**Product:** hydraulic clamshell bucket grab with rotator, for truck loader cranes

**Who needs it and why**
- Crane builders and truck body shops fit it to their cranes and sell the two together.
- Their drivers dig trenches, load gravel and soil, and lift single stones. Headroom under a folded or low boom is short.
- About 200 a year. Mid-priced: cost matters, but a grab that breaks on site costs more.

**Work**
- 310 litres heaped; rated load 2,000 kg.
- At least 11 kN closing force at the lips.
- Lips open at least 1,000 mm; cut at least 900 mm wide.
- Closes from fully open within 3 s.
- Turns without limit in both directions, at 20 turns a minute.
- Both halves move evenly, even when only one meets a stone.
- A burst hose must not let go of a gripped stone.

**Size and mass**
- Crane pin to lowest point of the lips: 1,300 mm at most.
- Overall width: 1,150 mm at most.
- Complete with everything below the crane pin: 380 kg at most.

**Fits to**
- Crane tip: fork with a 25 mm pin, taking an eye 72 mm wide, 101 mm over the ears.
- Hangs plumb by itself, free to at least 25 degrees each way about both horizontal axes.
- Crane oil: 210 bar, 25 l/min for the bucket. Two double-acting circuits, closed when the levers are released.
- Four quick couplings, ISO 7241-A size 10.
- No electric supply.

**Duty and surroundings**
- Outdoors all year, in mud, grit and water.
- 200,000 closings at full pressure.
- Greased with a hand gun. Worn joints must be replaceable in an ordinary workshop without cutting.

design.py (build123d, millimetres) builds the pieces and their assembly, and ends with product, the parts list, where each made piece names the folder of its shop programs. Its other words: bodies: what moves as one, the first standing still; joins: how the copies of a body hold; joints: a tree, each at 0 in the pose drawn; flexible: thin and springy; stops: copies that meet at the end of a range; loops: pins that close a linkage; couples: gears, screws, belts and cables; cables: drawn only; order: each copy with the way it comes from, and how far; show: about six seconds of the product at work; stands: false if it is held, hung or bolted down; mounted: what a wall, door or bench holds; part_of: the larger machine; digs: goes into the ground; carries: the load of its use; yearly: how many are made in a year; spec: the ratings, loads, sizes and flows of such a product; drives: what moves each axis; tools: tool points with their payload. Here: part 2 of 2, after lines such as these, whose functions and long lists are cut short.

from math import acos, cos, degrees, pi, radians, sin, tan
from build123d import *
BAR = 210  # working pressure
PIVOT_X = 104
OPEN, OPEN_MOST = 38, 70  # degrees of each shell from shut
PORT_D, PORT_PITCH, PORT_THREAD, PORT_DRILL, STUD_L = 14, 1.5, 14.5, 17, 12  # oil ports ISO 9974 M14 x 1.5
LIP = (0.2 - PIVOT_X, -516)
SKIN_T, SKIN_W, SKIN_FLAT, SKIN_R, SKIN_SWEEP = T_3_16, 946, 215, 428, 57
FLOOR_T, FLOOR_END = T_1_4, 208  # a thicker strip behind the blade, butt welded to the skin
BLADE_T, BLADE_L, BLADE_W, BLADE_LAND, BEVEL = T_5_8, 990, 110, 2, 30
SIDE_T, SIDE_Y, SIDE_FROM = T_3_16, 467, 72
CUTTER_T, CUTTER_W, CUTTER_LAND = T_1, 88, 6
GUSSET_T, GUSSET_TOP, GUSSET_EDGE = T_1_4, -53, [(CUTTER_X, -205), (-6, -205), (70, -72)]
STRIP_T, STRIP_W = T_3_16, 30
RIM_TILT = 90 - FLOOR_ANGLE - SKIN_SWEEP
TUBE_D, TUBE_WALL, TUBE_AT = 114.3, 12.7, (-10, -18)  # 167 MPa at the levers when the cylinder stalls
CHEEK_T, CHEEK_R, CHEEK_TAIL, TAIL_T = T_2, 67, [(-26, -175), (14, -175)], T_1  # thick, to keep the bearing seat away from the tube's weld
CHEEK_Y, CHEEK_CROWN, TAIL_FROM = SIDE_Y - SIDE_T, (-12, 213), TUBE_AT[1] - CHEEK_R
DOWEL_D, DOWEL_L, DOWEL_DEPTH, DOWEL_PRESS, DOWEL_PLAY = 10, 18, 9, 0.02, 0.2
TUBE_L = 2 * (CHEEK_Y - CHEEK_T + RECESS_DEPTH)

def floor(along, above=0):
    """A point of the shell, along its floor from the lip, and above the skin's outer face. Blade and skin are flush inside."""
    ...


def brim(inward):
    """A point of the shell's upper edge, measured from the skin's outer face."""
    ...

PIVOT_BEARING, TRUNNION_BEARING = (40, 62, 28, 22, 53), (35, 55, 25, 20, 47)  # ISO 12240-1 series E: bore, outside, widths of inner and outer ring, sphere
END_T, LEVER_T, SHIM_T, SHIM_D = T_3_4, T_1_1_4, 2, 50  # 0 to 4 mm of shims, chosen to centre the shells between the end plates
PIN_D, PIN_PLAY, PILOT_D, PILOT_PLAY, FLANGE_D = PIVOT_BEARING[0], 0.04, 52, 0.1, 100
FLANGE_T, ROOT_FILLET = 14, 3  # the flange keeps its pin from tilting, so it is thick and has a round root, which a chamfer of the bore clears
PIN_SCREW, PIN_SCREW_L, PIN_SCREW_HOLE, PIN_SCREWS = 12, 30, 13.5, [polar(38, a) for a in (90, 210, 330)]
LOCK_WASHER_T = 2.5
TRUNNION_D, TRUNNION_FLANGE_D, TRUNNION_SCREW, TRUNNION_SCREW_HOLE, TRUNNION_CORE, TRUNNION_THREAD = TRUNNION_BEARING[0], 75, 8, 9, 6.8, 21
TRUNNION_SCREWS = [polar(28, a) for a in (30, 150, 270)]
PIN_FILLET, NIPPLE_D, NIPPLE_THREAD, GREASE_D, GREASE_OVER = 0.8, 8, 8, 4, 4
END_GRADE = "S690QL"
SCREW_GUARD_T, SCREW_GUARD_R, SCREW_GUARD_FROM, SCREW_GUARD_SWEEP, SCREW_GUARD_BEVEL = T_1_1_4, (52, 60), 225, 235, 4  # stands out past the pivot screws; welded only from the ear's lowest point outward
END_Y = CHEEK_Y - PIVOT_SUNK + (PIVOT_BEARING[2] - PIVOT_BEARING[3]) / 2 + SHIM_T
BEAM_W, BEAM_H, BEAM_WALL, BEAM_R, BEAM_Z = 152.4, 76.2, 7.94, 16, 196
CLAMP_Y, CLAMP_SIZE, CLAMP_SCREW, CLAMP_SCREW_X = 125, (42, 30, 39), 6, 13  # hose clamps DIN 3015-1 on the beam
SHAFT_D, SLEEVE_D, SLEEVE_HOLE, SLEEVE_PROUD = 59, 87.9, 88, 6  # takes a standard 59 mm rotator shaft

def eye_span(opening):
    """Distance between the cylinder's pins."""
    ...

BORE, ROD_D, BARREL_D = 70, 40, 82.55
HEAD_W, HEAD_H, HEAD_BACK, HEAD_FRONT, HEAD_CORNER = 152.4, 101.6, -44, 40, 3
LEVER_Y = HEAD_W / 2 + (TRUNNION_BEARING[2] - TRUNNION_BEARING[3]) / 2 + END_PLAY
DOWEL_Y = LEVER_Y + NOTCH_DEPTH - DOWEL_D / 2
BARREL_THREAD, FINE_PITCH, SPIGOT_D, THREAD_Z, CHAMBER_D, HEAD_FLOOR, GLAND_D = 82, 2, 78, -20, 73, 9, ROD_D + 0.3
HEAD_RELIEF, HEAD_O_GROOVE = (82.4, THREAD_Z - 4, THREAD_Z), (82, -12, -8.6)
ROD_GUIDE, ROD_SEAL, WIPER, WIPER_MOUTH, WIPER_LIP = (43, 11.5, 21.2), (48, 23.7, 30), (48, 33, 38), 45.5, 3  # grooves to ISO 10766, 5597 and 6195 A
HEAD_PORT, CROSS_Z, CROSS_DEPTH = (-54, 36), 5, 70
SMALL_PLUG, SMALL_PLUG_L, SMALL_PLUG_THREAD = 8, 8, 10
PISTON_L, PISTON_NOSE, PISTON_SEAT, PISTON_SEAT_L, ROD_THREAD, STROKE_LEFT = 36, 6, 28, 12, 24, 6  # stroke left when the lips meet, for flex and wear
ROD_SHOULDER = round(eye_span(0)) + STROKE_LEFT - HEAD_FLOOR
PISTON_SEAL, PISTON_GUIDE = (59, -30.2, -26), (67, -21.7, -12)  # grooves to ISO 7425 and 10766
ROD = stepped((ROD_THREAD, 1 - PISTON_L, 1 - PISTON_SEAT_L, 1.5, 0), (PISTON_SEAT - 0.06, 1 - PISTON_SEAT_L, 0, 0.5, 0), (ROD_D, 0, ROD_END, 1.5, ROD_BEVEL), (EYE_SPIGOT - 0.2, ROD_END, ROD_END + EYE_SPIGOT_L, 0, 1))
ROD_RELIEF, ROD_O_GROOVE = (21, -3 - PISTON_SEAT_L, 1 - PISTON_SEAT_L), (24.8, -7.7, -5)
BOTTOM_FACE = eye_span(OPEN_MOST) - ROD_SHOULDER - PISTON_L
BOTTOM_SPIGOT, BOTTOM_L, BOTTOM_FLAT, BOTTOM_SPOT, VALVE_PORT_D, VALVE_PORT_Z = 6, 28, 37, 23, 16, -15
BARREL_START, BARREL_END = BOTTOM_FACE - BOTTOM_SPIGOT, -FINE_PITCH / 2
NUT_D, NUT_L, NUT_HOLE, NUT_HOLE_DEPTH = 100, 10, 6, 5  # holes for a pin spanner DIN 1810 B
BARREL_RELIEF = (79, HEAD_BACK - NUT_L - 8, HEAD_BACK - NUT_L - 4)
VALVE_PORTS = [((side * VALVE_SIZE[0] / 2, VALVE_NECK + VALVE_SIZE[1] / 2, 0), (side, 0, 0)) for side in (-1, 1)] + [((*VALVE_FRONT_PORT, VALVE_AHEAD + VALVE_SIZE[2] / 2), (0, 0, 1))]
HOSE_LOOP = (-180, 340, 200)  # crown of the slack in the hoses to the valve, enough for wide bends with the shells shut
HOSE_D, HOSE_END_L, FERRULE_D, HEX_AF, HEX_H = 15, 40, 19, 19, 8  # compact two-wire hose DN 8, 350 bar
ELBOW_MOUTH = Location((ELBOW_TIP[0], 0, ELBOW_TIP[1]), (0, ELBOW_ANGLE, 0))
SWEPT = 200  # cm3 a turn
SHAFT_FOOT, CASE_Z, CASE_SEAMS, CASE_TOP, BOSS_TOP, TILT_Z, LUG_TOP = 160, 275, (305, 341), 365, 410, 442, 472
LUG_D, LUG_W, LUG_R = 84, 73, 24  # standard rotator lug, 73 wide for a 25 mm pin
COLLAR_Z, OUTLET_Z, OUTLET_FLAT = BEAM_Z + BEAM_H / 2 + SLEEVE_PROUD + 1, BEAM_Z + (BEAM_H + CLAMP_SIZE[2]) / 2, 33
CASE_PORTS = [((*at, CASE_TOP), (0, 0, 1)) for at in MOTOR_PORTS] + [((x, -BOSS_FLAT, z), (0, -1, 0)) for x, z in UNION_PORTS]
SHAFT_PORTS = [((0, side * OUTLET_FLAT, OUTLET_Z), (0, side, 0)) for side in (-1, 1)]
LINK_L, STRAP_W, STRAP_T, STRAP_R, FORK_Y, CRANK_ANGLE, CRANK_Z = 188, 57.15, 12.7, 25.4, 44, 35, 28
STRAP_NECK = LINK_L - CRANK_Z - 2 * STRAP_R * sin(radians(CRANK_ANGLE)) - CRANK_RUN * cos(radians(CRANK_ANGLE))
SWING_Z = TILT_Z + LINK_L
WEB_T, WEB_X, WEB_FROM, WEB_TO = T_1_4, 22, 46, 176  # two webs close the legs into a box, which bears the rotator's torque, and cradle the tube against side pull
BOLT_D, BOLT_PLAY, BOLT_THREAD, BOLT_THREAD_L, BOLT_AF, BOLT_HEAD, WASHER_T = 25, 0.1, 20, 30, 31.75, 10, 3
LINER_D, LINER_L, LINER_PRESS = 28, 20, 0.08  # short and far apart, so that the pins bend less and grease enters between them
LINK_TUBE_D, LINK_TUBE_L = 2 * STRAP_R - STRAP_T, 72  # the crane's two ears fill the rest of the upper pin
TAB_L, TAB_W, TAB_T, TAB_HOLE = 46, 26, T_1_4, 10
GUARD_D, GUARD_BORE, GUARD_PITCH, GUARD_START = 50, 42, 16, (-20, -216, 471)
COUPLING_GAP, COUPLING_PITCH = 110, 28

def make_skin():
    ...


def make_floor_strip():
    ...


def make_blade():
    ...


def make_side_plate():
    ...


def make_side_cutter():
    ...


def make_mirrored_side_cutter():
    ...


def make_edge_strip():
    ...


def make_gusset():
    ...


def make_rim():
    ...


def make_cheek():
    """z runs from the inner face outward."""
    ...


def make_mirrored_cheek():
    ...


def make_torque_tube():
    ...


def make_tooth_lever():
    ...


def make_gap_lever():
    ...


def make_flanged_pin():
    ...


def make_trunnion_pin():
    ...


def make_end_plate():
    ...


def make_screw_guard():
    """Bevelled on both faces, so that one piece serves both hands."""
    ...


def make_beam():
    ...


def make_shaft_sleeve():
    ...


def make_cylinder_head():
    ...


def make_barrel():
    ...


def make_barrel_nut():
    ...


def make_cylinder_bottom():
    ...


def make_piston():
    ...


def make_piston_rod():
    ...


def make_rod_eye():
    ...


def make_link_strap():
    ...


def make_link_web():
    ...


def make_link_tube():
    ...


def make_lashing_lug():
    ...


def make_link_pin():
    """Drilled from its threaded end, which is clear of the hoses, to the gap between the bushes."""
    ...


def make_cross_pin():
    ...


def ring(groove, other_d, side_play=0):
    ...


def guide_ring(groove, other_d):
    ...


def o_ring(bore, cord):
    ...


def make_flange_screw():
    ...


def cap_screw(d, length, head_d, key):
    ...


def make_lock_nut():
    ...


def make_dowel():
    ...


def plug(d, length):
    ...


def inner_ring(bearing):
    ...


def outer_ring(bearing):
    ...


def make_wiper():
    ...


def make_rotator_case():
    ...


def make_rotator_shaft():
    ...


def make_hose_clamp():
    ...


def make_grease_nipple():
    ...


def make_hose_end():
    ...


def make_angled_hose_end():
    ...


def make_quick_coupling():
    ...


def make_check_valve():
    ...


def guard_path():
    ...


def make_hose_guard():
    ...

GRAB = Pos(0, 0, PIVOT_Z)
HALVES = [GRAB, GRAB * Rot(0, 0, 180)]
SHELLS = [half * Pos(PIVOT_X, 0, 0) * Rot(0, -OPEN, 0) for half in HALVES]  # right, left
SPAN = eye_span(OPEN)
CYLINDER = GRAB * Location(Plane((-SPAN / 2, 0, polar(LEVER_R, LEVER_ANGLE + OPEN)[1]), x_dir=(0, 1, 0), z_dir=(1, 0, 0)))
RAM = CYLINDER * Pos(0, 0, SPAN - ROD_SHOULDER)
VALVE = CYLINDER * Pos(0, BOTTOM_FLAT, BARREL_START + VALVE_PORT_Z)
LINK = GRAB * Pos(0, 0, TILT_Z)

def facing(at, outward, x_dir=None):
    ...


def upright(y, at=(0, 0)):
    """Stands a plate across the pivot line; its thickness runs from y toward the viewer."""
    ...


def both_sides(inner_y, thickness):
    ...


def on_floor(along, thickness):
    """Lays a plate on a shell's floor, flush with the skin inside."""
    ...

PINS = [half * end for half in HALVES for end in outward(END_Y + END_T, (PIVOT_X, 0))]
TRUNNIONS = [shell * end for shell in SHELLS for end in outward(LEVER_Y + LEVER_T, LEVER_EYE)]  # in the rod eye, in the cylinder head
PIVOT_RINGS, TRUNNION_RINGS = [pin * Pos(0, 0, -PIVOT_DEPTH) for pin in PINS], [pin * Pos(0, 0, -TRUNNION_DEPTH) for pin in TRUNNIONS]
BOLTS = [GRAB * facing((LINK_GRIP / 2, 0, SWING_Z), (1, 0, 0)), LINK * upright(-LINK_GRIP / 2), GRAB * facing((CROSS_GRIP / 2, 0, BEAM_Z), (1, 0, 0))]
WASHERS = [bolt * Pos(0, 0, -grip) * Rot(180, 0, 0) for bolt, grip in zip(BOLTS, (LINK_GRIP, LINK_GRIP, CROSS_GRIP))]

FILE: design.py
LINERS = [GRAB * facing((side * (LINK_TUBE_L / 2 - 1), 0, SWING_Z), (side, 0, 0)) for side in (-1, 1)]
LINERS += [GRAB * facing((0, side * (LUG_W / 2 - 1), TILT_Z), (0, side, 0)) for side in (-1, 1)]  # in the rotator's lug
SCREW_GUARDS = [half * upright(y, (PIVOT_X, 0)) for half in HALVES for y in (-END_Y - END_T, END_Y + END_T + SCREW_GUARD_T)]
CLAMPS = [GRAB * Pos(0, side * CLAMP_Y, OUTLET_Z) for side in (-1, 1)]
ELBOWS = [GRAB * facing(at, out, Vector(GUARD_START[:2]) - Vector(at[:2]) if out[2] else (0, 0, 1)) for at, out in CASE_PORTS]
HOSE_ENDS = [GRAB * facing(*mouth) for mouth in SHAFT_PORTS] + [VALVE * facing(*mouth) for mouth in VALVE_PORTS] + [CYLINDER * facing((*HEAD_PORT, HEAD_BACK), (0, 0, -1))]
GUARD = guard_path()
COUPLINGS = [GRAB * facing(GUARD @ 1, GUARD % 1, (1, 0, 0)) * Pos(k * COUPLING_PITCH, 0, COUPLING_GAP) for k in (-1.5, 1.5, -0.5, 0.5)]


def middle(groove):
    return Pos(0, 0, (groove[1] + groove[2]) / 2)


def copies(piece, places):
    return [place * piece for place in places]


if __name__ == "__main__":
    assembly = Compound(children=[
        *copies(make_skin(), [shell * upright(0) for shell in SHELLS]),  # Skin
        *copies(make_floor_strip(), on_floor(BLADE_W, FLOOR_T)),  # Floor strip
        *copies(make_blade(), on_floor(0, BLADE_T)),  # Blade
        *copies(make_side_plate(), both_sides(CHEEK_Y, SIDE_T)),  # Side plate
        *copies(make_side_cutter(), [shell * upright(SIDE_Y + CUTTER_T) for shell in SHELLS]),  # Side cutter
        *copies(make_mirrored_side_cutter(), [shell * upright(-SIDE_Y - CUTTER_T) * Rot(0, 180, 0) for shell in SHELLS]),  # Mirrored side cutter
        *copies(make_edge_strip(), both_sides(SIDE_Y, STRIP_T)),  # Edge strip
        *copies(make_gusset(), both_sides(SIDE_Y, GUSSET_T)),  # Gusset
        *copies(make_rim(), [shell * Pos(brim(SKIN_T / 2)[0], 0, brim(SKIN_T / 2)[1]) * Rot(0, RIM_TILT, 0) for shell in SHELLS]),  # Rim
        *copies(make_cheek(), [shell * upright(CHEEK_T - CHEEK_Y) for shell in SHELLS]),  # Cheek
        *copies(make_mirrored_cheek(), [shell * upright(CHEEK_Y - CHEEK_T) for shell in SHELLS]),  # Mirrored cheek
        *copies(make_torque_tube(), [shell * upright(0, TUBE_AT) for shell in SHELLS]),  # Torque tube
        *copies(make_dowel(), [shell * Pos(TUBE_AT[0], side * DOWEL_Y, TUBE_AT[1] + TUBE_D / 2 - DOWEL_DEPTH) for shell in SHELLS for side in (-1, 1)]),  # Dowel
        *copies(make_tooth_lever(), [shell * upright(-LEVER_Y) for shell in SHELLS]),  # Tooth lever
        *copies(make_gap_lever(), [shell * upright(LEVER_Y) for shell in SHELLS]),  # Gap lever
        *copies(outer_ring(PIVOT_BEARING), PIVOT_RINGS),  # Pivot bearing
        *copies(inner_ring(PIVOT_BEARING), PIVOT_RINGS),  # Pivot inner ring
        *copies(make_flanged_pin(), PINS),  # Flanged pin
        *copies(ring((SHIM_D, -END_T - SHIM_T, -END_T), PIN_D + 0.1), PINS),  # Shim ring
        *copies(ring((19.5, 0, LOCK_WASHER_T), 13), [pin * Pos(*at, FLANGE_T) for pin in PINS for at in PIN_SCREWS]),  # Lock washer
        *copies(make_flange_screw(), [pin * Pos(*at, FLANGE_T + LOCK_WASHER_T) for pin in PINS for at in PIN_SCREWS]),  # Flange screw
        *copies(outer_ring(TRUNNION_BEARING), TRUNNION_RINGS),  # Trunnion bearing
        *copies(inner_ring(TRUNNION_BEARING), TRUNNION_RINGS),  # Trunnion inner ring
        *copies(make_trunnion_pin(), TRUNNIONS),  # Trunnion pin
        *copies(cap_screw(TRUNNION_SCREW, 25, 13, 6), [pin * Pos(*at, FLANGE_T) for pin in TRUNNIONS for at in TRUNNION_SCREWS]),  # Trunnion screw
        *copies(make_grease_nipple(), [pin * Pos(0, 0, FLANGE_T) for pin in PINS + TRUNNIONS] + [washer * Pos(0, 0, BOLT_THREAD_L) for washer in WASHERS[:2]]),  # Grease nipple
        *copies(make_end_plate(), [half * upright(-END_Y) for half in HALVES]),  # End plate
        *copies(make_screw_guard(), SCREW_GUARDS),  # Screw guard
        GRAB * Location((0, 0, BEAM_Z), (0, 0, 90)) * make_beam(),  # Beam-1
        GRAB * Pos(0, 0, BEAM_Z) * make_shaft_sleeve(),  # Shaft sleeve-1
        *copies(make_hose_clamp(), CLAMPS),  # Hose clamp
        *copies(cap_screw(CLAMP_SCREW, 50, 10, 5), [clamp * Pos(side * CLAMP_SCREW_X, 0, CLAMP_SIZE[2] / 2) for clamp in CLAMPS for side in (-1, 1)]),  # Clamp screw
        CYLINDER * make_cylinder_head(),  # Cylinder head-1
        CYLINDER * make_barrel(),  # Barrel-1
        CYLINDER * Pos(0, 0, HEAD_BACK) * make_barrel_nut(),  # Barrel nut-1
        CYLINDER * Pos(0, 0, BARREL_START) * make_cylinder_bottom(),  # Cylinder bottom-1
        CYLINDER * middle(HEAD_O_GROOVE) * o_ring(77.5, 2.5),  # Barrel O-ring-1
        CYLINDER * guide_ring(ROD_GUIDE, ROD_D + 0.06),  # Rod guide ring-1
        CYLINDER * ring(ROD_SEAL, ROD_D - 1, 0.2),  # Rod seal-1
        CYLINDER * make_wiper(),  # Wiper-1
        CYLINDER * facing((-HEAD_W / 2, HEAD_PORT[1], CROSS_Z), (-1, 0, 0)) * plug(SMALL_PLUG, SMALL_PLUG_L),  # Head plug-1
        VALVE * make_check_valve(),  # Check valve-1
        RAM * make_piston_rod(),  # Piston rod-1
        RAM * make_piston(),  # Piston-1
        RAM * Location((0, 0, ROD_SHOULDER), (0, 90, 0)) * make_rod_eye(),  # Rod eye-1
        RAM * middle(ROD_O_GROOVE) * o_ring(24.5, 2),  # Rod O-ring-1
        RAM * ring(PISTON_SEAL, BORE + 1.4, 0.1),  # Piston seal-1
        RAM * guide_ring(PISTON_GUIDE, BORE - 0.06),  # Piston guide ring-1
        GRAB * make_rotator_case(),  # Rotator case-1
        GRAB * make_rotator_shaft(),  # Rotator shaft-1
        LINK * make_link_strap(),  # Link strap-1
        *copies(make_link_web(), [LINK * Rot(0, 0, turn) * upright(WEB_T - WEB_X) for turn in (90, 270)]),  # Link web
        LINK * Location((0, 0, LINK_L), (0, 90, 0)) * make_link_tube(),  # Link tube-1
        LINK * Location((STRAP_W / 2, (FORK_Y + STRAP_R) / 2, (CRANK_Z + LINK_L - STRAP_NECK) / 2), (CRANK_ANGLE, 0, 0)) * upright(TAB_T / 2) * make_lashing_lug(),  # Lashing lug-1
        *copies(ring((LINER_D + LINER_PRESS, -LINER_L, 0), BOLT_D), LINERS),  # Link bush
        *copies(make_link_pin(), BOLTS[:2]),  # Link pin
        BOLTS[2] * make_cross_pin(),  # Cross pin-1
        *copies(ring((37, 0, WASHER_T), 21), WASHERS),  # Washer
        *copies(make_lock_nut(), [washer * Pos(0, 0, WASHER_T) for washer in WASHERS]),  # Lock nut
        *copies(make_angled_hose_end(), ELBOWS),  # Angled hose end
        *copies(make_hose_end(), HOSE_ENDS),  # Hose end
        *copies(make_quick_coupling(), COUPLINGS),  # Quick coupling
        GRAB * make_hose_guard(),  # Hose guard-1
    ])


# ---- Product
def point(place, *at):
    return list((place * Pos(*at or (0, 0, 0))).position)


def way(place, *direction):
    return list((place * Pos(*direction or (0, 0, 1))).position - place.position)


def each(name, *numbers):
    return [f"{name}-{n}" for n in numbers]


def thread(male, d, pitch, at, toward, length):
    return {"male": male, "d": d, "pitch": pitch, "from": list(at), "to": list(Vector(at) + Vector(toward) * length)}


def first(*names):
    return {"put": list(names)}


def put(names, source, travel):
    return {"put": [names] if isinstance(names, str) else names, "from": list(source), "travel": travel}


def hinge(name, on, moves, at, axis, **more):
    return {"name": name, "type": "hinge", "on": on, "moves": moves, "at": at, "axis": list(axis), **more}


UP, DOWN, FRONT, BACK, RIGHT, LEFT = (0, 0, 1), (0, 0, -1), (0, -1, 0), (0, 1, 0), (1, 0, 0), (-1, 0, 0)
PAINT, S355, WEAR, ALLOY = "#1f2226 paint", "structural steel S355", "wear steel 450 HB", "alloy steel 42CrMo4"
MADE = {
    **{name: (S355, PAINT) for name in ("Edge strip", "Gusset", "Rim", "Cheek", "Mirrored cheek", "Torque tube", "Beam", "Shaft sleeve", "Barrel", "Cylinder bottom", "Rod eye", "Link strap", "Link web", "Link tube", "Lashing lug")},
    **{name: (WEAR, PAINT) for name in ("Skin", "Floor strip", "Side plate", "Blade", "Side cutter", "Mirrored side cutter", "Tooth lever", "Gap lever", "Screw guard")},
    **{name: (ALLOY, PAINT) for name in ("Flanged pin", "Trunnion pin")},
    **{name: (ALLOY, "zinc steel") for name in ("Link pin", "Cross pin")},
    "End plate": (f"structural steel {END_GRADE}", PAINT),
    "Cylinder head": ("steel C45", PAINT), "Barrel nut": ("steel C45", PAINT), "Piston": ("steel C45", "steel"),
    "Piston rod": (S355, "chrome"),
}
PIECES = {name: {"folder": name.lower().replace(" ", "_"), "material": material, "finish": finish} for name, (material, finish) in MADE.items()}
PIECES["Barrel"]["threads"] = [thread(True, BARREL_THREAD, FINE_PITCH, (0, 0, BARREL_RELIEF[2]), UP, THREAD_Z - 3 - BARREL_RELIEF[2])]
PIECES["Barrel nut"]["threads"] = [thread(False, BARREL_THREAD, FINE_PITCH, (0, 0, 0), DOWN, NUT_L)]
PIECES["Cylinder head"]["threads"] = [thread(False, BARREL_THREAD, FINE_PITCH, (0, 0, HEAD_BACK), UP, HEAD_RELIEF[1] - HEAD_BACK)]
PIECES["Piston rod"]["threads"] = [thread(True, ROD_THREAD, FINE_PITCH, (0, 0, ROD[0][1]), UP, ROD_RELIEF[1] - ROD[0][1])]
PIECES["Piston"]["threads"] = [thread(False, ROD_THREAD, FINE_PITCH, (0, 0, -PISTON_L), UP, PISTON_L - PISTON_SEAT_L)]
STUD = [thread(True, PORT_D, PORT_PITCH, (0, 0, 0), DOWN, STUD_L)]


def tapped(ports):
    return [thread(False, PORT_D, PORT_PITCH, at, out, -PORT_THREAD) for at, out in ports]


def shell_sides(n):
    """For each side of shell n: the number of its plates, its cutter, cheek and lever, and the way outward."""
    return [(2 * n - 1, f"Mirrored side cutter-{n}", f"Cheek-{n}", f"Tooth lever-{n}", way(SHELLS[n - 1], *FRONT)),
            (2 * n, f"Side cutter-{n}", f"Mirrored cheek-{n}", f"Gap lever-{n}", way(SHELLS[n - 1], *BACK))]


def three(name, n):
    return each(name, 3 * n - 2, 3 * n - 1, 3 * n)


def pivot_set(n):
    return [f"Flanged pin-{n}", f"Shim ring-{n}", f"Pivot inner ring-{n}", f"Grease nipple-{n}", *three("Lock washer", n), *three("Flange screw", n)]


def trunnion_set(n):
    return [f"Trunnion pin-{n}", f"Trunnion inner ring-{n}", f"Grease nipple-{n + 4}", *three("Trunnion screw", n)]


def shell_body(n):
    single = ("Skin", "Floor strip", "Blade", "Side cutter", "Mirrored side cutter", "Rim", "Cheek", "Mirrored cheek", "Torque tube", "Tooth lever", "Gap lever")
    paired = ("Side plate", "Edge strip", "Gusset", "Dowel", "Pivot bearing")
    return [f"{name}-{n}" for name in single] + [copy for name in paired for copy in each(name, 2 * n - 1, 2 * n)] + trunnion_set(2 * n - 1) + trunnion_set(2 * n)


def shell_joins(n):
    """MAG welds: throat 6 round levers and cheeks, with the toes on the tube ground smooth and needle peened, 4 elsewhere; blade and floor strip are butt welded, the rim stitched.
    Cheeks and levers come finished, and are welded in a fixture with plugs in their seats and eyes."""
    seams, pressed = [(f"Blade-{n}", f"Floor strip-{n}"), (f"Floor strip-{n}", f"Skin-{n}"), (f"Rim-{n}", f"Skin-{n}")], []
    for k, cutter, cheek, arm, _ in shell_sides(n):
        seams += [(other, f"Side plate-{k}") for other in (f"Skin-{n}", f"Floor strip-{n}", f"Rim-{n}", cutter, f"Edge strip-{k}", f"Gusset-{k}", cheek)]
        seams += [(cutter, f"Blade-{n}"), (cheek, f"Torque tube-{n}"), (arm, f"Torque tube-{n}")]
        pressed += [(f"Dowel-{k}", f"Torque tube-{n}"), (f"Pivot bearing-{k}", cheek)]
    return [[*seam, "weld"] for seam in seams] + [[*pair, "press"] for pair in pressed]


def bearing_order(kind, n, out):
    return put([f"{kind} bearing-{n}", f"{kind} inner ring-{n}"], out, 70)


def shell_order(n):
    sides, shell = shell_sides(n), SHELLS[n - 1]
    spine = [first(f"Torque tube-{n}"), put(each("Dowel", 2 * n - 1, 2 * n), way(shell, *UP), 30)]
    for _, _, cheek, arm, out in sides:
        spine += [put(arm, out, TUBE_L / 2), put(cheek, out, 40)]
    steps = [first(f"Skin-{n}"), *[put(f"{name}-{n}", way(shell, *DOWN), 60) for name in ("Floor strip", "Blade")], *[put(f"Side plate-{k}", out, 60) for k, *_, out in sides]]
    steps += [{"group": f"spine {n}", "steps": spine}, put(f"@spine {n}", way(shell, *UP), 300), put(f"Rim-{n}", way(shell * Rot(0, RIM_TILT, 0), 1, 0, 0.2), 480)]
    for k, cutter, *_, out in sides:
        steps += [put(name, out, 60) for name in (cutter, f"Gusset-{k}", f"Edge strip-{k}")]
    return {"group": f"shell {n}", "steps": steps + [bearing_order("Pivot", k, out) for k, *_, out in sides]}


def pivot_order(n):
    out = way(PINS[n - 1])
    return [{"group": f"pin {n}", "steps": [first(f"Flanged pin-{n}"), put(f"Shim ring-{n}", way(PINS[n - 1], *DOWN), 40)]}, put(f"@pin {n}", out, 70),
            put([f"Grease nipple-{n}", *three("Lock washer", n)], out, 20), put(three("Flange screw", n), out, 40)]


def trunnion_order(n):
    out = way(TRUNNIONS[n - 1])
    return [put(f"Trunnion pin-{n}", out, 70), put([f"Grease nipple-{n + 4}", *three("Trunnion screw", n)], out, 40)]


def trunnion_bearings(*numbers):
    return [bearing_order("Trunnion", n, way(TRUNNIONS[n - 1])) for n in numbers]


def crane_hose(elbow, coupling, across, over):
    """From an angled end on the rotator, through the guard, to its quick coupling."""
    lanes = [GRAB * facing(GUARD @ (k / 16), GUARD % (k / 16), RIGHT) * Pos(across * (HOSE_D + 1) / 2, over * (HOSE_D + 1) / 2) for k in range(17)]
    stations = [("rotator", elbow * ELBOW_MOUTH), *[("crane", place) for place in (*lanes, coupling)]]
    return {"d": HOSE_D, "finish": "black rubber", "through": [[body, point(place), way(place)] for body, place in stations]}


def grab_hose(start_body, start, end, *between):
    return {"d": HOSE_D, "finish": "black rubber", "through": [[start_body, point(start, 0, 0, HOSE_END_L), way(start)], *between, ["barrel", point(end, 0, 0, HOSE_END_L), way(end, *DOWN)]]}


PUSH = BAR / 10 * pi / 4 * BORE ** 2  # N
TORQUE = BAR / 10 * SWEPT / (2 * pi)  # N m; vanes and seals rub off a fifth
RAM_RANGE = [eye_span(OPEN_MOST) - SPAN, eye_span(0) - SPAN]
LIP_FORCE, PAYLOAD = 11000, 2000
LOAD_AT = floor(SKIN_FLAT, SKIN_T)  # on the skin, under the middle of a shell's fill
OIL_WAYS = [(HOSE_ENDS[5], CYLINDER * Pos(0, (ROD_D + BORE) / 4, HEAD_BACK)), (VALVE, CYLINDER * Pos(0, 0, BOTTOM_FACE + BORE))]
FOUR = range(1, 5)
ROTATOR = f"endless hydraulic grab rotator, vane motor {SWEPT} cm3, 250 bar, 45 kN pull, 25 kN push, with rotary union, port restrictors and shock valves, shaft {SHAFT_D}, lug {LUG_W} wide, bored {LINER_D} for two replaceable bushes"
GE_40, GE_35 = [f"spherical plain bearing GE {bore} ES-2RS, {bore} x {outside} x {width}, sealed" for bore, outside, width, *_ in (PIVOT_BEARING, TRUNNION_BEARING)]

product = {
    "name": "Hydraulic clamshell bucket grab with rotator",
    "yearly": 200,
    "part_of": "truck loader crane",
    "stands": False,
    "digs": [f"{name}-{n}" for name in ("Blade", "Floor strip", "Skin", "Side cutter", "Mirrored side cutter") for n in (1, 2)] + each("Side plate", *FOUR) + each("Edge strip", *FOUR),
    "mounted": ["Link pin-1", *each("Quick coupling", *FOUR)],
    "pieces": {
        **PIECES,
        "Flange screw": {"bought": f"ISO4017 M{PIN_SCREW}x{PIN_SCREW_L}"},  # class 10.9, 120 N m
        "Lock washer": {"bought": "wedge-locking washer pair M12, 13 x 19.5 x 2.5", "material": "steel", "finish": "zinc steel", "grams": 3},
        "Trunnion screw": {"bought": "ISO4762 M8x25"},  # class 10.9, 35 N m, with thread locker
        "Clamp screw": {"bought": "ISO4762 M6x50"},
        "Dowel": {"bought": "ISO2338 10x18"},
        "Shim ring": {"bought": "shim ring DIN 988 40 x 50 x 2", "material": "steel", "finish": "steel", "grams": 11},
        **{name: {"bought": bought, "material": "bearing steel 100Cr6", "finish": "blackened steel", "grams": grams}
           for name, bought, grams in (("Pivot bearing", GE_40, 170), ("Pivot inner ring", GE_40, 150), ("Trunnion bearing", GE_35, 125), ("Trunnion inner ring", GE_35, 105))},
        "Rotator case": {"bought": ROTATOR, "material": "steel", "finish": PAINT, "grams": 19000, "threads": tapped(CASE_PORTS)},
        "Rotator shaft": {"bought": ROTATOR, "material": "steel", "finish": PAINT, "grams": 5000, "threads": tapped(SHAFT_PORTS)},
        "Washer": {"bought": "ISO7089 M20"},
        "Lock nut": {"bought": "ISO7040 M20"},
        "Barrel O-ring": {"bought": "ORING 77.5x2.5", "material": "rubber NBR"},
        "Rod O-ring": {"bought": "ORING 24.5x2", "material": "rubber NBR"},
        "Rod seal": {"bought": "hydraulic rod U-seal 40 x 48 x 5.8, polyurethane 93 Shore A, 400 bar", "material": "TPU", "finish": "blue plastic", "grams": 4},
        "Wiper": {"bought": "rod wiper 40 x 48 x 5/10 for a housing ISO 6195 A, NBR", "material": "rubber NBR", "finish": "black rubber", "grams": 4},
        "Piston seal": {"bought": "hydraulic piston seal 70 x 59 x 4.2, 400 bar, NBR", "material": "rubber NBR", "finish": "black rubber", "grams": 6},  # a PTFE ring on an NBR ring, drawn as one
        "Rod guide ring": {"bought": "split guide ring 40 x 43 x 9.5", "material": "acetal (POM)", "finish": "black plastic", "grams": 4, "flexible": True},
        "Piston guide ring": {"bought": "split guide ring 67 x 70 x 9.5", "material": "acetal (POM)", "finish": "black plastic", "grams": 7, "flexible": True},
        "Link bush": {"bought": "wrapped plain bush ISO 3547 25 x 28 x 20, PTFE lined", "material": "phosphor bronze", "finish": "bronze", "grams": 20},
        "Grease nipple": {"bought": "grease nipple DIN 71412 A M8x1", "material": "steel", "finish": "zinc steel", "grams": 6, "threads": [thread(True, NIPPLE_D, 1, (0, 0, 0), DOWN, 5.5)]},
        "Head plug": {"bought": "taper screw plug DIN 906 M8x1", "material": "steel", "finish": "zinc steel", "grams": 3, "threads": [thread(True, SMALL_PLUG, 1, (0, 0, 0), DOWN, SMALL_PLUG_L)]},
        "Hose clamp": {"bought": "hose clamp DIN 3015-1 for 15 mm, with base and cover plate", "material": "PP", "finish": "black plastic", "grams": 80},
        "Hose end": {"bought": "swaged hydraulic hose fitting, straight, sealed swivel stud M14x1.5", "material": "steel", "finish": "zinc steel", "grams": 70, "threads": STUD},
        "Angled hose end": {"bought": "swaged hydraulic hose fitting, 45 degrees, sealed swivel stud M14x1.5", "material": "steel", "finish": "zinc steel", "grams": 95, "threads": STUD},
        "Quick coupling": {"bought": "hydraulic quick coupling plug ISO 7241-A size 10 with swaged tail", "material": "steel", "finish": "zinc steel", "grams": 160},
        "Hose guard": {"bought": "spiral hose guard 50 mm", "material": "HDPE", "finish": "black plastic", "grams": 250},
        "Check valve": {"bought": "pilot-operated hydraulic check valve, 4:1, 350 bar, 40 l/min, banjo mounted M16x1.5", "material": "steel", "finish": "blackened steel", "grams": 1300,
                        "threads": [thread(True, VALVE_PORT_D, PORT_PITCH, (0, 0, 0), FRONT, STUD_L), *tapped(VALVE_PORTS)]},
    },
    "bodies": {
        "crane": ["Link pin-1", "Washer-1", "Lock nut-1", "Grease nipple-9", "Hose guard-1", *each("Quick coupling", *FOUR)],
        "link": ["Link strap-1", *each("Link web", 1, 2), "Link tube-1", "Lashing lug-1", *each("Link bush", 1, 2), "Link pin-2", "Washer-2", "Lock nut-2", "Grease nipple-10"],
        "rotator": ["Rotator case-1", *each("Link bush", 3, 4), *each("Angled hose end", *FOUR)],
        "carrier": ["Beam-1", "Shaft sleeve-1", *each("End plate", 1, 2), *each("Screw guard", *FOUR), *[name for n in FOUR for name in pivot_set(n)], "Rotator shaft-1",
                    "Cross pin-1", "Washer-3", "Lock nut-3", *each("Hose end", 1, 2), *each("Hose clamp", 1, 2), *each("Clamp screw", *FOUR)],
        "right shell": shell_body(1),
        "left shell": shell_body(2),
        "barrel": ["Cylinder head-1", "Barrel-1", "Barrel nut-1", "Cylinder bottom-1", "Barrel O-ring-1", "Rod guide ring-1", "Rod seal-1", "Wiper-1", "Head plug-1", "Check valve-1",
                   *each("Trunnion bearing", 3, 4), *each("Hose end", 3, 4, 5, 6)],
        "rod": ["Piston rod-1", "Rod eye-1", "Piston-1", "Rod O-ring-1", "Piston seal-1", "Piston guide ring-1", *each("Trunnion bearing", 1, 2)],
    },
    "joins": [
        *shell_joins(1), *shell_joins(2),
        *[[name, "Beam-1", "weld"] for name in ("End plate-1", "End plate-2", "Shaft sleeve-1")],
        *[[f"Screw guard-{n}", f"End plate-{plate}", "weld"] for n, plate in zip(FOUR, (1, 2, 2, 1))],
        ["Cylinder bottom-1", "Barrel-1", "weld"], ["Rod eye-1", "Piston rod-1", "weld"],
        *[[name, "Link strap-1", "weld"] for name in ("Link tube-1", "Link web-1", "Link web-2", "Lashing lug-1")],
        *[[web, "Link tube-1", "weld"] for web in each("Link web", 1, 2)],
        *[[f"Trunnion bearing-{n}", housing, "press"] for n, housing in zip(FOUR, each("Rod eye", 1, 1) + each("Cylinder head", 1, 1))],
        *[[f"Link bush-{n}", "Link tube-1", "press"] for n in (1, 2)],
        *[[f"Link bush-{n}", "Rotator case-1", "press"] for n in (3, 4)],
    ],
    "joints": [
        hinge("swing", "crane", "link", point(GRAB, 0, 0, SWING_Z), RIGHT, range=[-30, 60], holds_by="load"),
        hinge("tilt", "link", "rotator", point(LINK), BACK, range=[-60, 60], holds_by="load"),
        hinge("rotate", "rotator", "carrier", point(GRAB, 0, 0, CASE_Z), UP),
        hinge("right shell", "carrier", "right shell", point(SHELLS[0]), FRONT, range=[-OPEN, OPEN_MOST - OPEN]),
        hinge("left shell", "carrier", "left shell", point(SHELLS[1]), BACK, range=[-OPEN, OPEN_MOST - OPEN]),
        hinge("trunnion", "left shell", "barrel", point(CYLINDER), FRONT, range=[-OPEN, OPEN_MOST - OPEN]),
        {"name": "cylinder", "type": "slide", "on": "barrel", "moves": "rod", "at": point(CYLINDER), "axis": list(RIGHT), "range": RAM_RANGE},
    ],
    "loops": [{"between": ["rod", "right shell"], "at": point(CYLINDER, 0, 0, SPAN), "axis": list(BACK)}],
    "couples": [{"follows": "left shell", "drive": "right shell", "ratio": 1, "between": ["Gap lever-2", "Tooth lever-1"]}],  # the other two levers mesh as well
    "stops": [{"joint": "right shell", "at": -OPEN, "between": ["Blade-1", "Blade-2"]}, {"joint": "right shell", "at": OPEN_MOST - OPEN, "between": ["Piston-1", "Cylinder bottom-1"]}],
    "drives": [
        {"joint": "rotate", "by": ["Rotator case-1", "Rotator shaft-1"], "rated": round(0.8 * TORQUE), "peak": round(TORQUE), "speed": 120},
        {"joint": "cylinder", "by": ["Barrel-1", "Piston-1"], "rated": round(0.9 * PUSH), "peak": round(PUSH), "speed": 108},  # shutting; it opens with two thirds of the force
    ],
    "tools": [{"on": f"Skin-{n}", "at": point(shell * upright(0), *LOAD_AT), "payload_kg": PAYLOAD / 2} for n, shell in enumerate(SHELLS, 1)],  # each shell bears half of the rated load
    "carries": [{"on": each("Skin", 1, 2) + each("Floor strip", 1, 2), "newtons": 10 * PAYLOAD}],
    # Nothing is electric. Supply: the crane's pump, 210 bar, through two spool valves that shut when let go.
    # Hoses 1 and 2: rotator left and right, held to 20 turns a minute by the restrictors in its ports. Hoses 3 and 4: shells open and shut, 25 l/min, through the rotary union.
    # Hose 6 shuts: from the shaft through the check valve to the piston side, where the oil stays locked.
    # Hose 5 opens: it pilots the check valve open, and hose 7 takes its oil on to the rod side.
    "cables": [
        *[crane_hose(elbow, coupling, *lane) for elbow, coupling, lane in zip(ELBOWS, COUPLINGS, ((-1, 1), (1, 1), (-1, -1), (1, -1)))],
        *[grab_hose("carrier", HOSE_ENDS[k], HOSE_ENDS[k + 2], *[["carrier", point(CLAMPS[k], 0, side * end * CLAMP_SIZE[1] / 2, 0), [0, side, 0]] for end in (-1, 1)],
                    ["carrier", point(GRAB, HOSE_LOOP[0], side * HOSE_LOOP[1], HOSE_LOOP[2]), [-1, 0, -1]]) for k, side in enumerate((-1, 1))],
        grab_hose("barrel", *HOSE_ENDS[4:]),
    ],
    "order": [
        shell_order(2), first("@shell 2"),
        shell_order(1), put("@shell 1", RIGHT, 200),
        {"group": "cylinder", "steps": [
            first("Cylinder head-1"), put("Head plug-1", FRONT, 20), *trunnion_bearings(3, 4),
            put("Rod guide ring-1", LEFT, 90), put("Barrel O-ring-1", LEFT, 60), put("Rod seal-1", RIGHT, 30), put("Wiper-1", RIGHT, 20),
            {"group": "rod", "steps": [first("Piston rod-1"), put("Rod eye-1", RIGHT, 30), *trunnion_bearings(1, 2), put("Rod O-ring-1", LEFT, 50)]}, put("@rod", RIGHT, 260),
            {"group": "piston", "steps": [first("Piston-1"), put("Piston guide ring-1", RIGHT, 40), put("Piston seal-1", LEFT, 30)]}, put("@piston", LEFT, 60),
            {"group": "barrel", "steps": [first("Barrel-1"), put("Cylinder bottom-1", LEFT, 20), put("Barrel nut-1", RIGHT, 70)]}, put("@barrel", LEFT, 200),
            put("Hose end-6", LEFT, 30), put("Check valve-1", UP, 30), *[put(f"Hose end-{n}", way(HOSE_ENDS[n - 1]), 20) for n in (3, 4, 5)]]},
        put("@cylinder", UP, 200), *[step for n in FOUR for step in trunnion_order(n)],
        {"group": "carrier", "steps": [first("Beam-1"), put("Shaft sleeve-1", UP, 100), put("End plate-1", FRONT, 60), put("End plate-2", BACK, 60),
                                       put(each("Screw guard", 1, 4), FRONT, 40), put(each("Screw guard", 2, 3), BACK, 40)]},
        put("@carrier", UP, 300), *[step for n in FOUR for step in pivot_order(n)],
        {"group": "rotator", "steps": [first("Rotator case-1", "Rotator shaft-1"), put("Link bush-3", FRONT, 45), put("Link bush-4", BACK, 45), put("Hose end-1", FRONT, 80), put("Hose end-2", BACK, 80)]},
        put("@rotator", UP, 120), put("Cross pin-1", RIGHT, 200), put("Washer-3", LEFT, 40), put("Lock nut-3", LEFT, 40),
        put(each("Hose clamp", 1, 2), UP, 60), put(each("Clamp screw", *FOUR), UP, 70),
        {"group": "link", "steps": [first("Link strap-1"), put("Link tube-1", RIGHT, 80), put("Link web-1", RIGHT, 30), put("Link web-2", LEFT, 30), put("Lashing lug-1", RIGHT, 20),
                                    put("Link bush-1", LEFT, 45), put("Link bush-2", RIGHT, 45)]},
        put("@link", UP, 80), put("Link pin-2", FRONT, 150), put("Washer-2", BACK, 40), put("Lock nut-2", BACK, 40), put("Grease nipple-10", BACK, 20),
        *[{"put": [f"Angled hose end-{n}"], "path": [way(elbow, 0, 0, STUD_L + 1), way(elbow * ELBOW_MOUTH, 0, 0, 150)]} for n, elbow in zip(FOUR, ELBOWS)],
        put("Link pin-1", RIGHT, 150), put("Washer-1", LEFT, 40), put("Lock nut-1", LEFT, 40), put("Grease nipple-9", LEFT, 20),
        put(each("Quick coupling", *FOUR), UP, 60), put("Hose guard-1", FRONT, 100),  # ends and couplings come swaged on their hoses, and the guard is wound on
    ],
    "show": [
        {"move": {"cylinder": RAM_RANGE[0]}, "seconds": 0.8},
        {"move": {"cylinder": RAM_RANGE[1]}, "seconds": 2.2},
        {"move": {"rotate": 90, "swing": 6, "tilt": 8}, "seconds": 1},
        {"move": {"rotate": 180, "swing": 0, "tilt": 0}, "seconds": 1},
        {"move": {"cylinder": RAM_RANGE[0]}, "seconds": 1.5},
    ],
    "spec": {
        "grams": 330000,
        "work": [{"drive": "cylinder", "by": "fluid", "out": "right shell", "travel": OPEN_MOST, "newtons": LIP_FORCE * -LIP[1], "rated": round(PUSH)}],
        "loads": [{"in": "Barrel-1", "bar": BAR}],
        "flows": [{"of": "hydraulic oil", "bar": BAR, "in": point(start), "out": point(end), "bore": 5} for start, end in OIL_WAYS],
    },
}
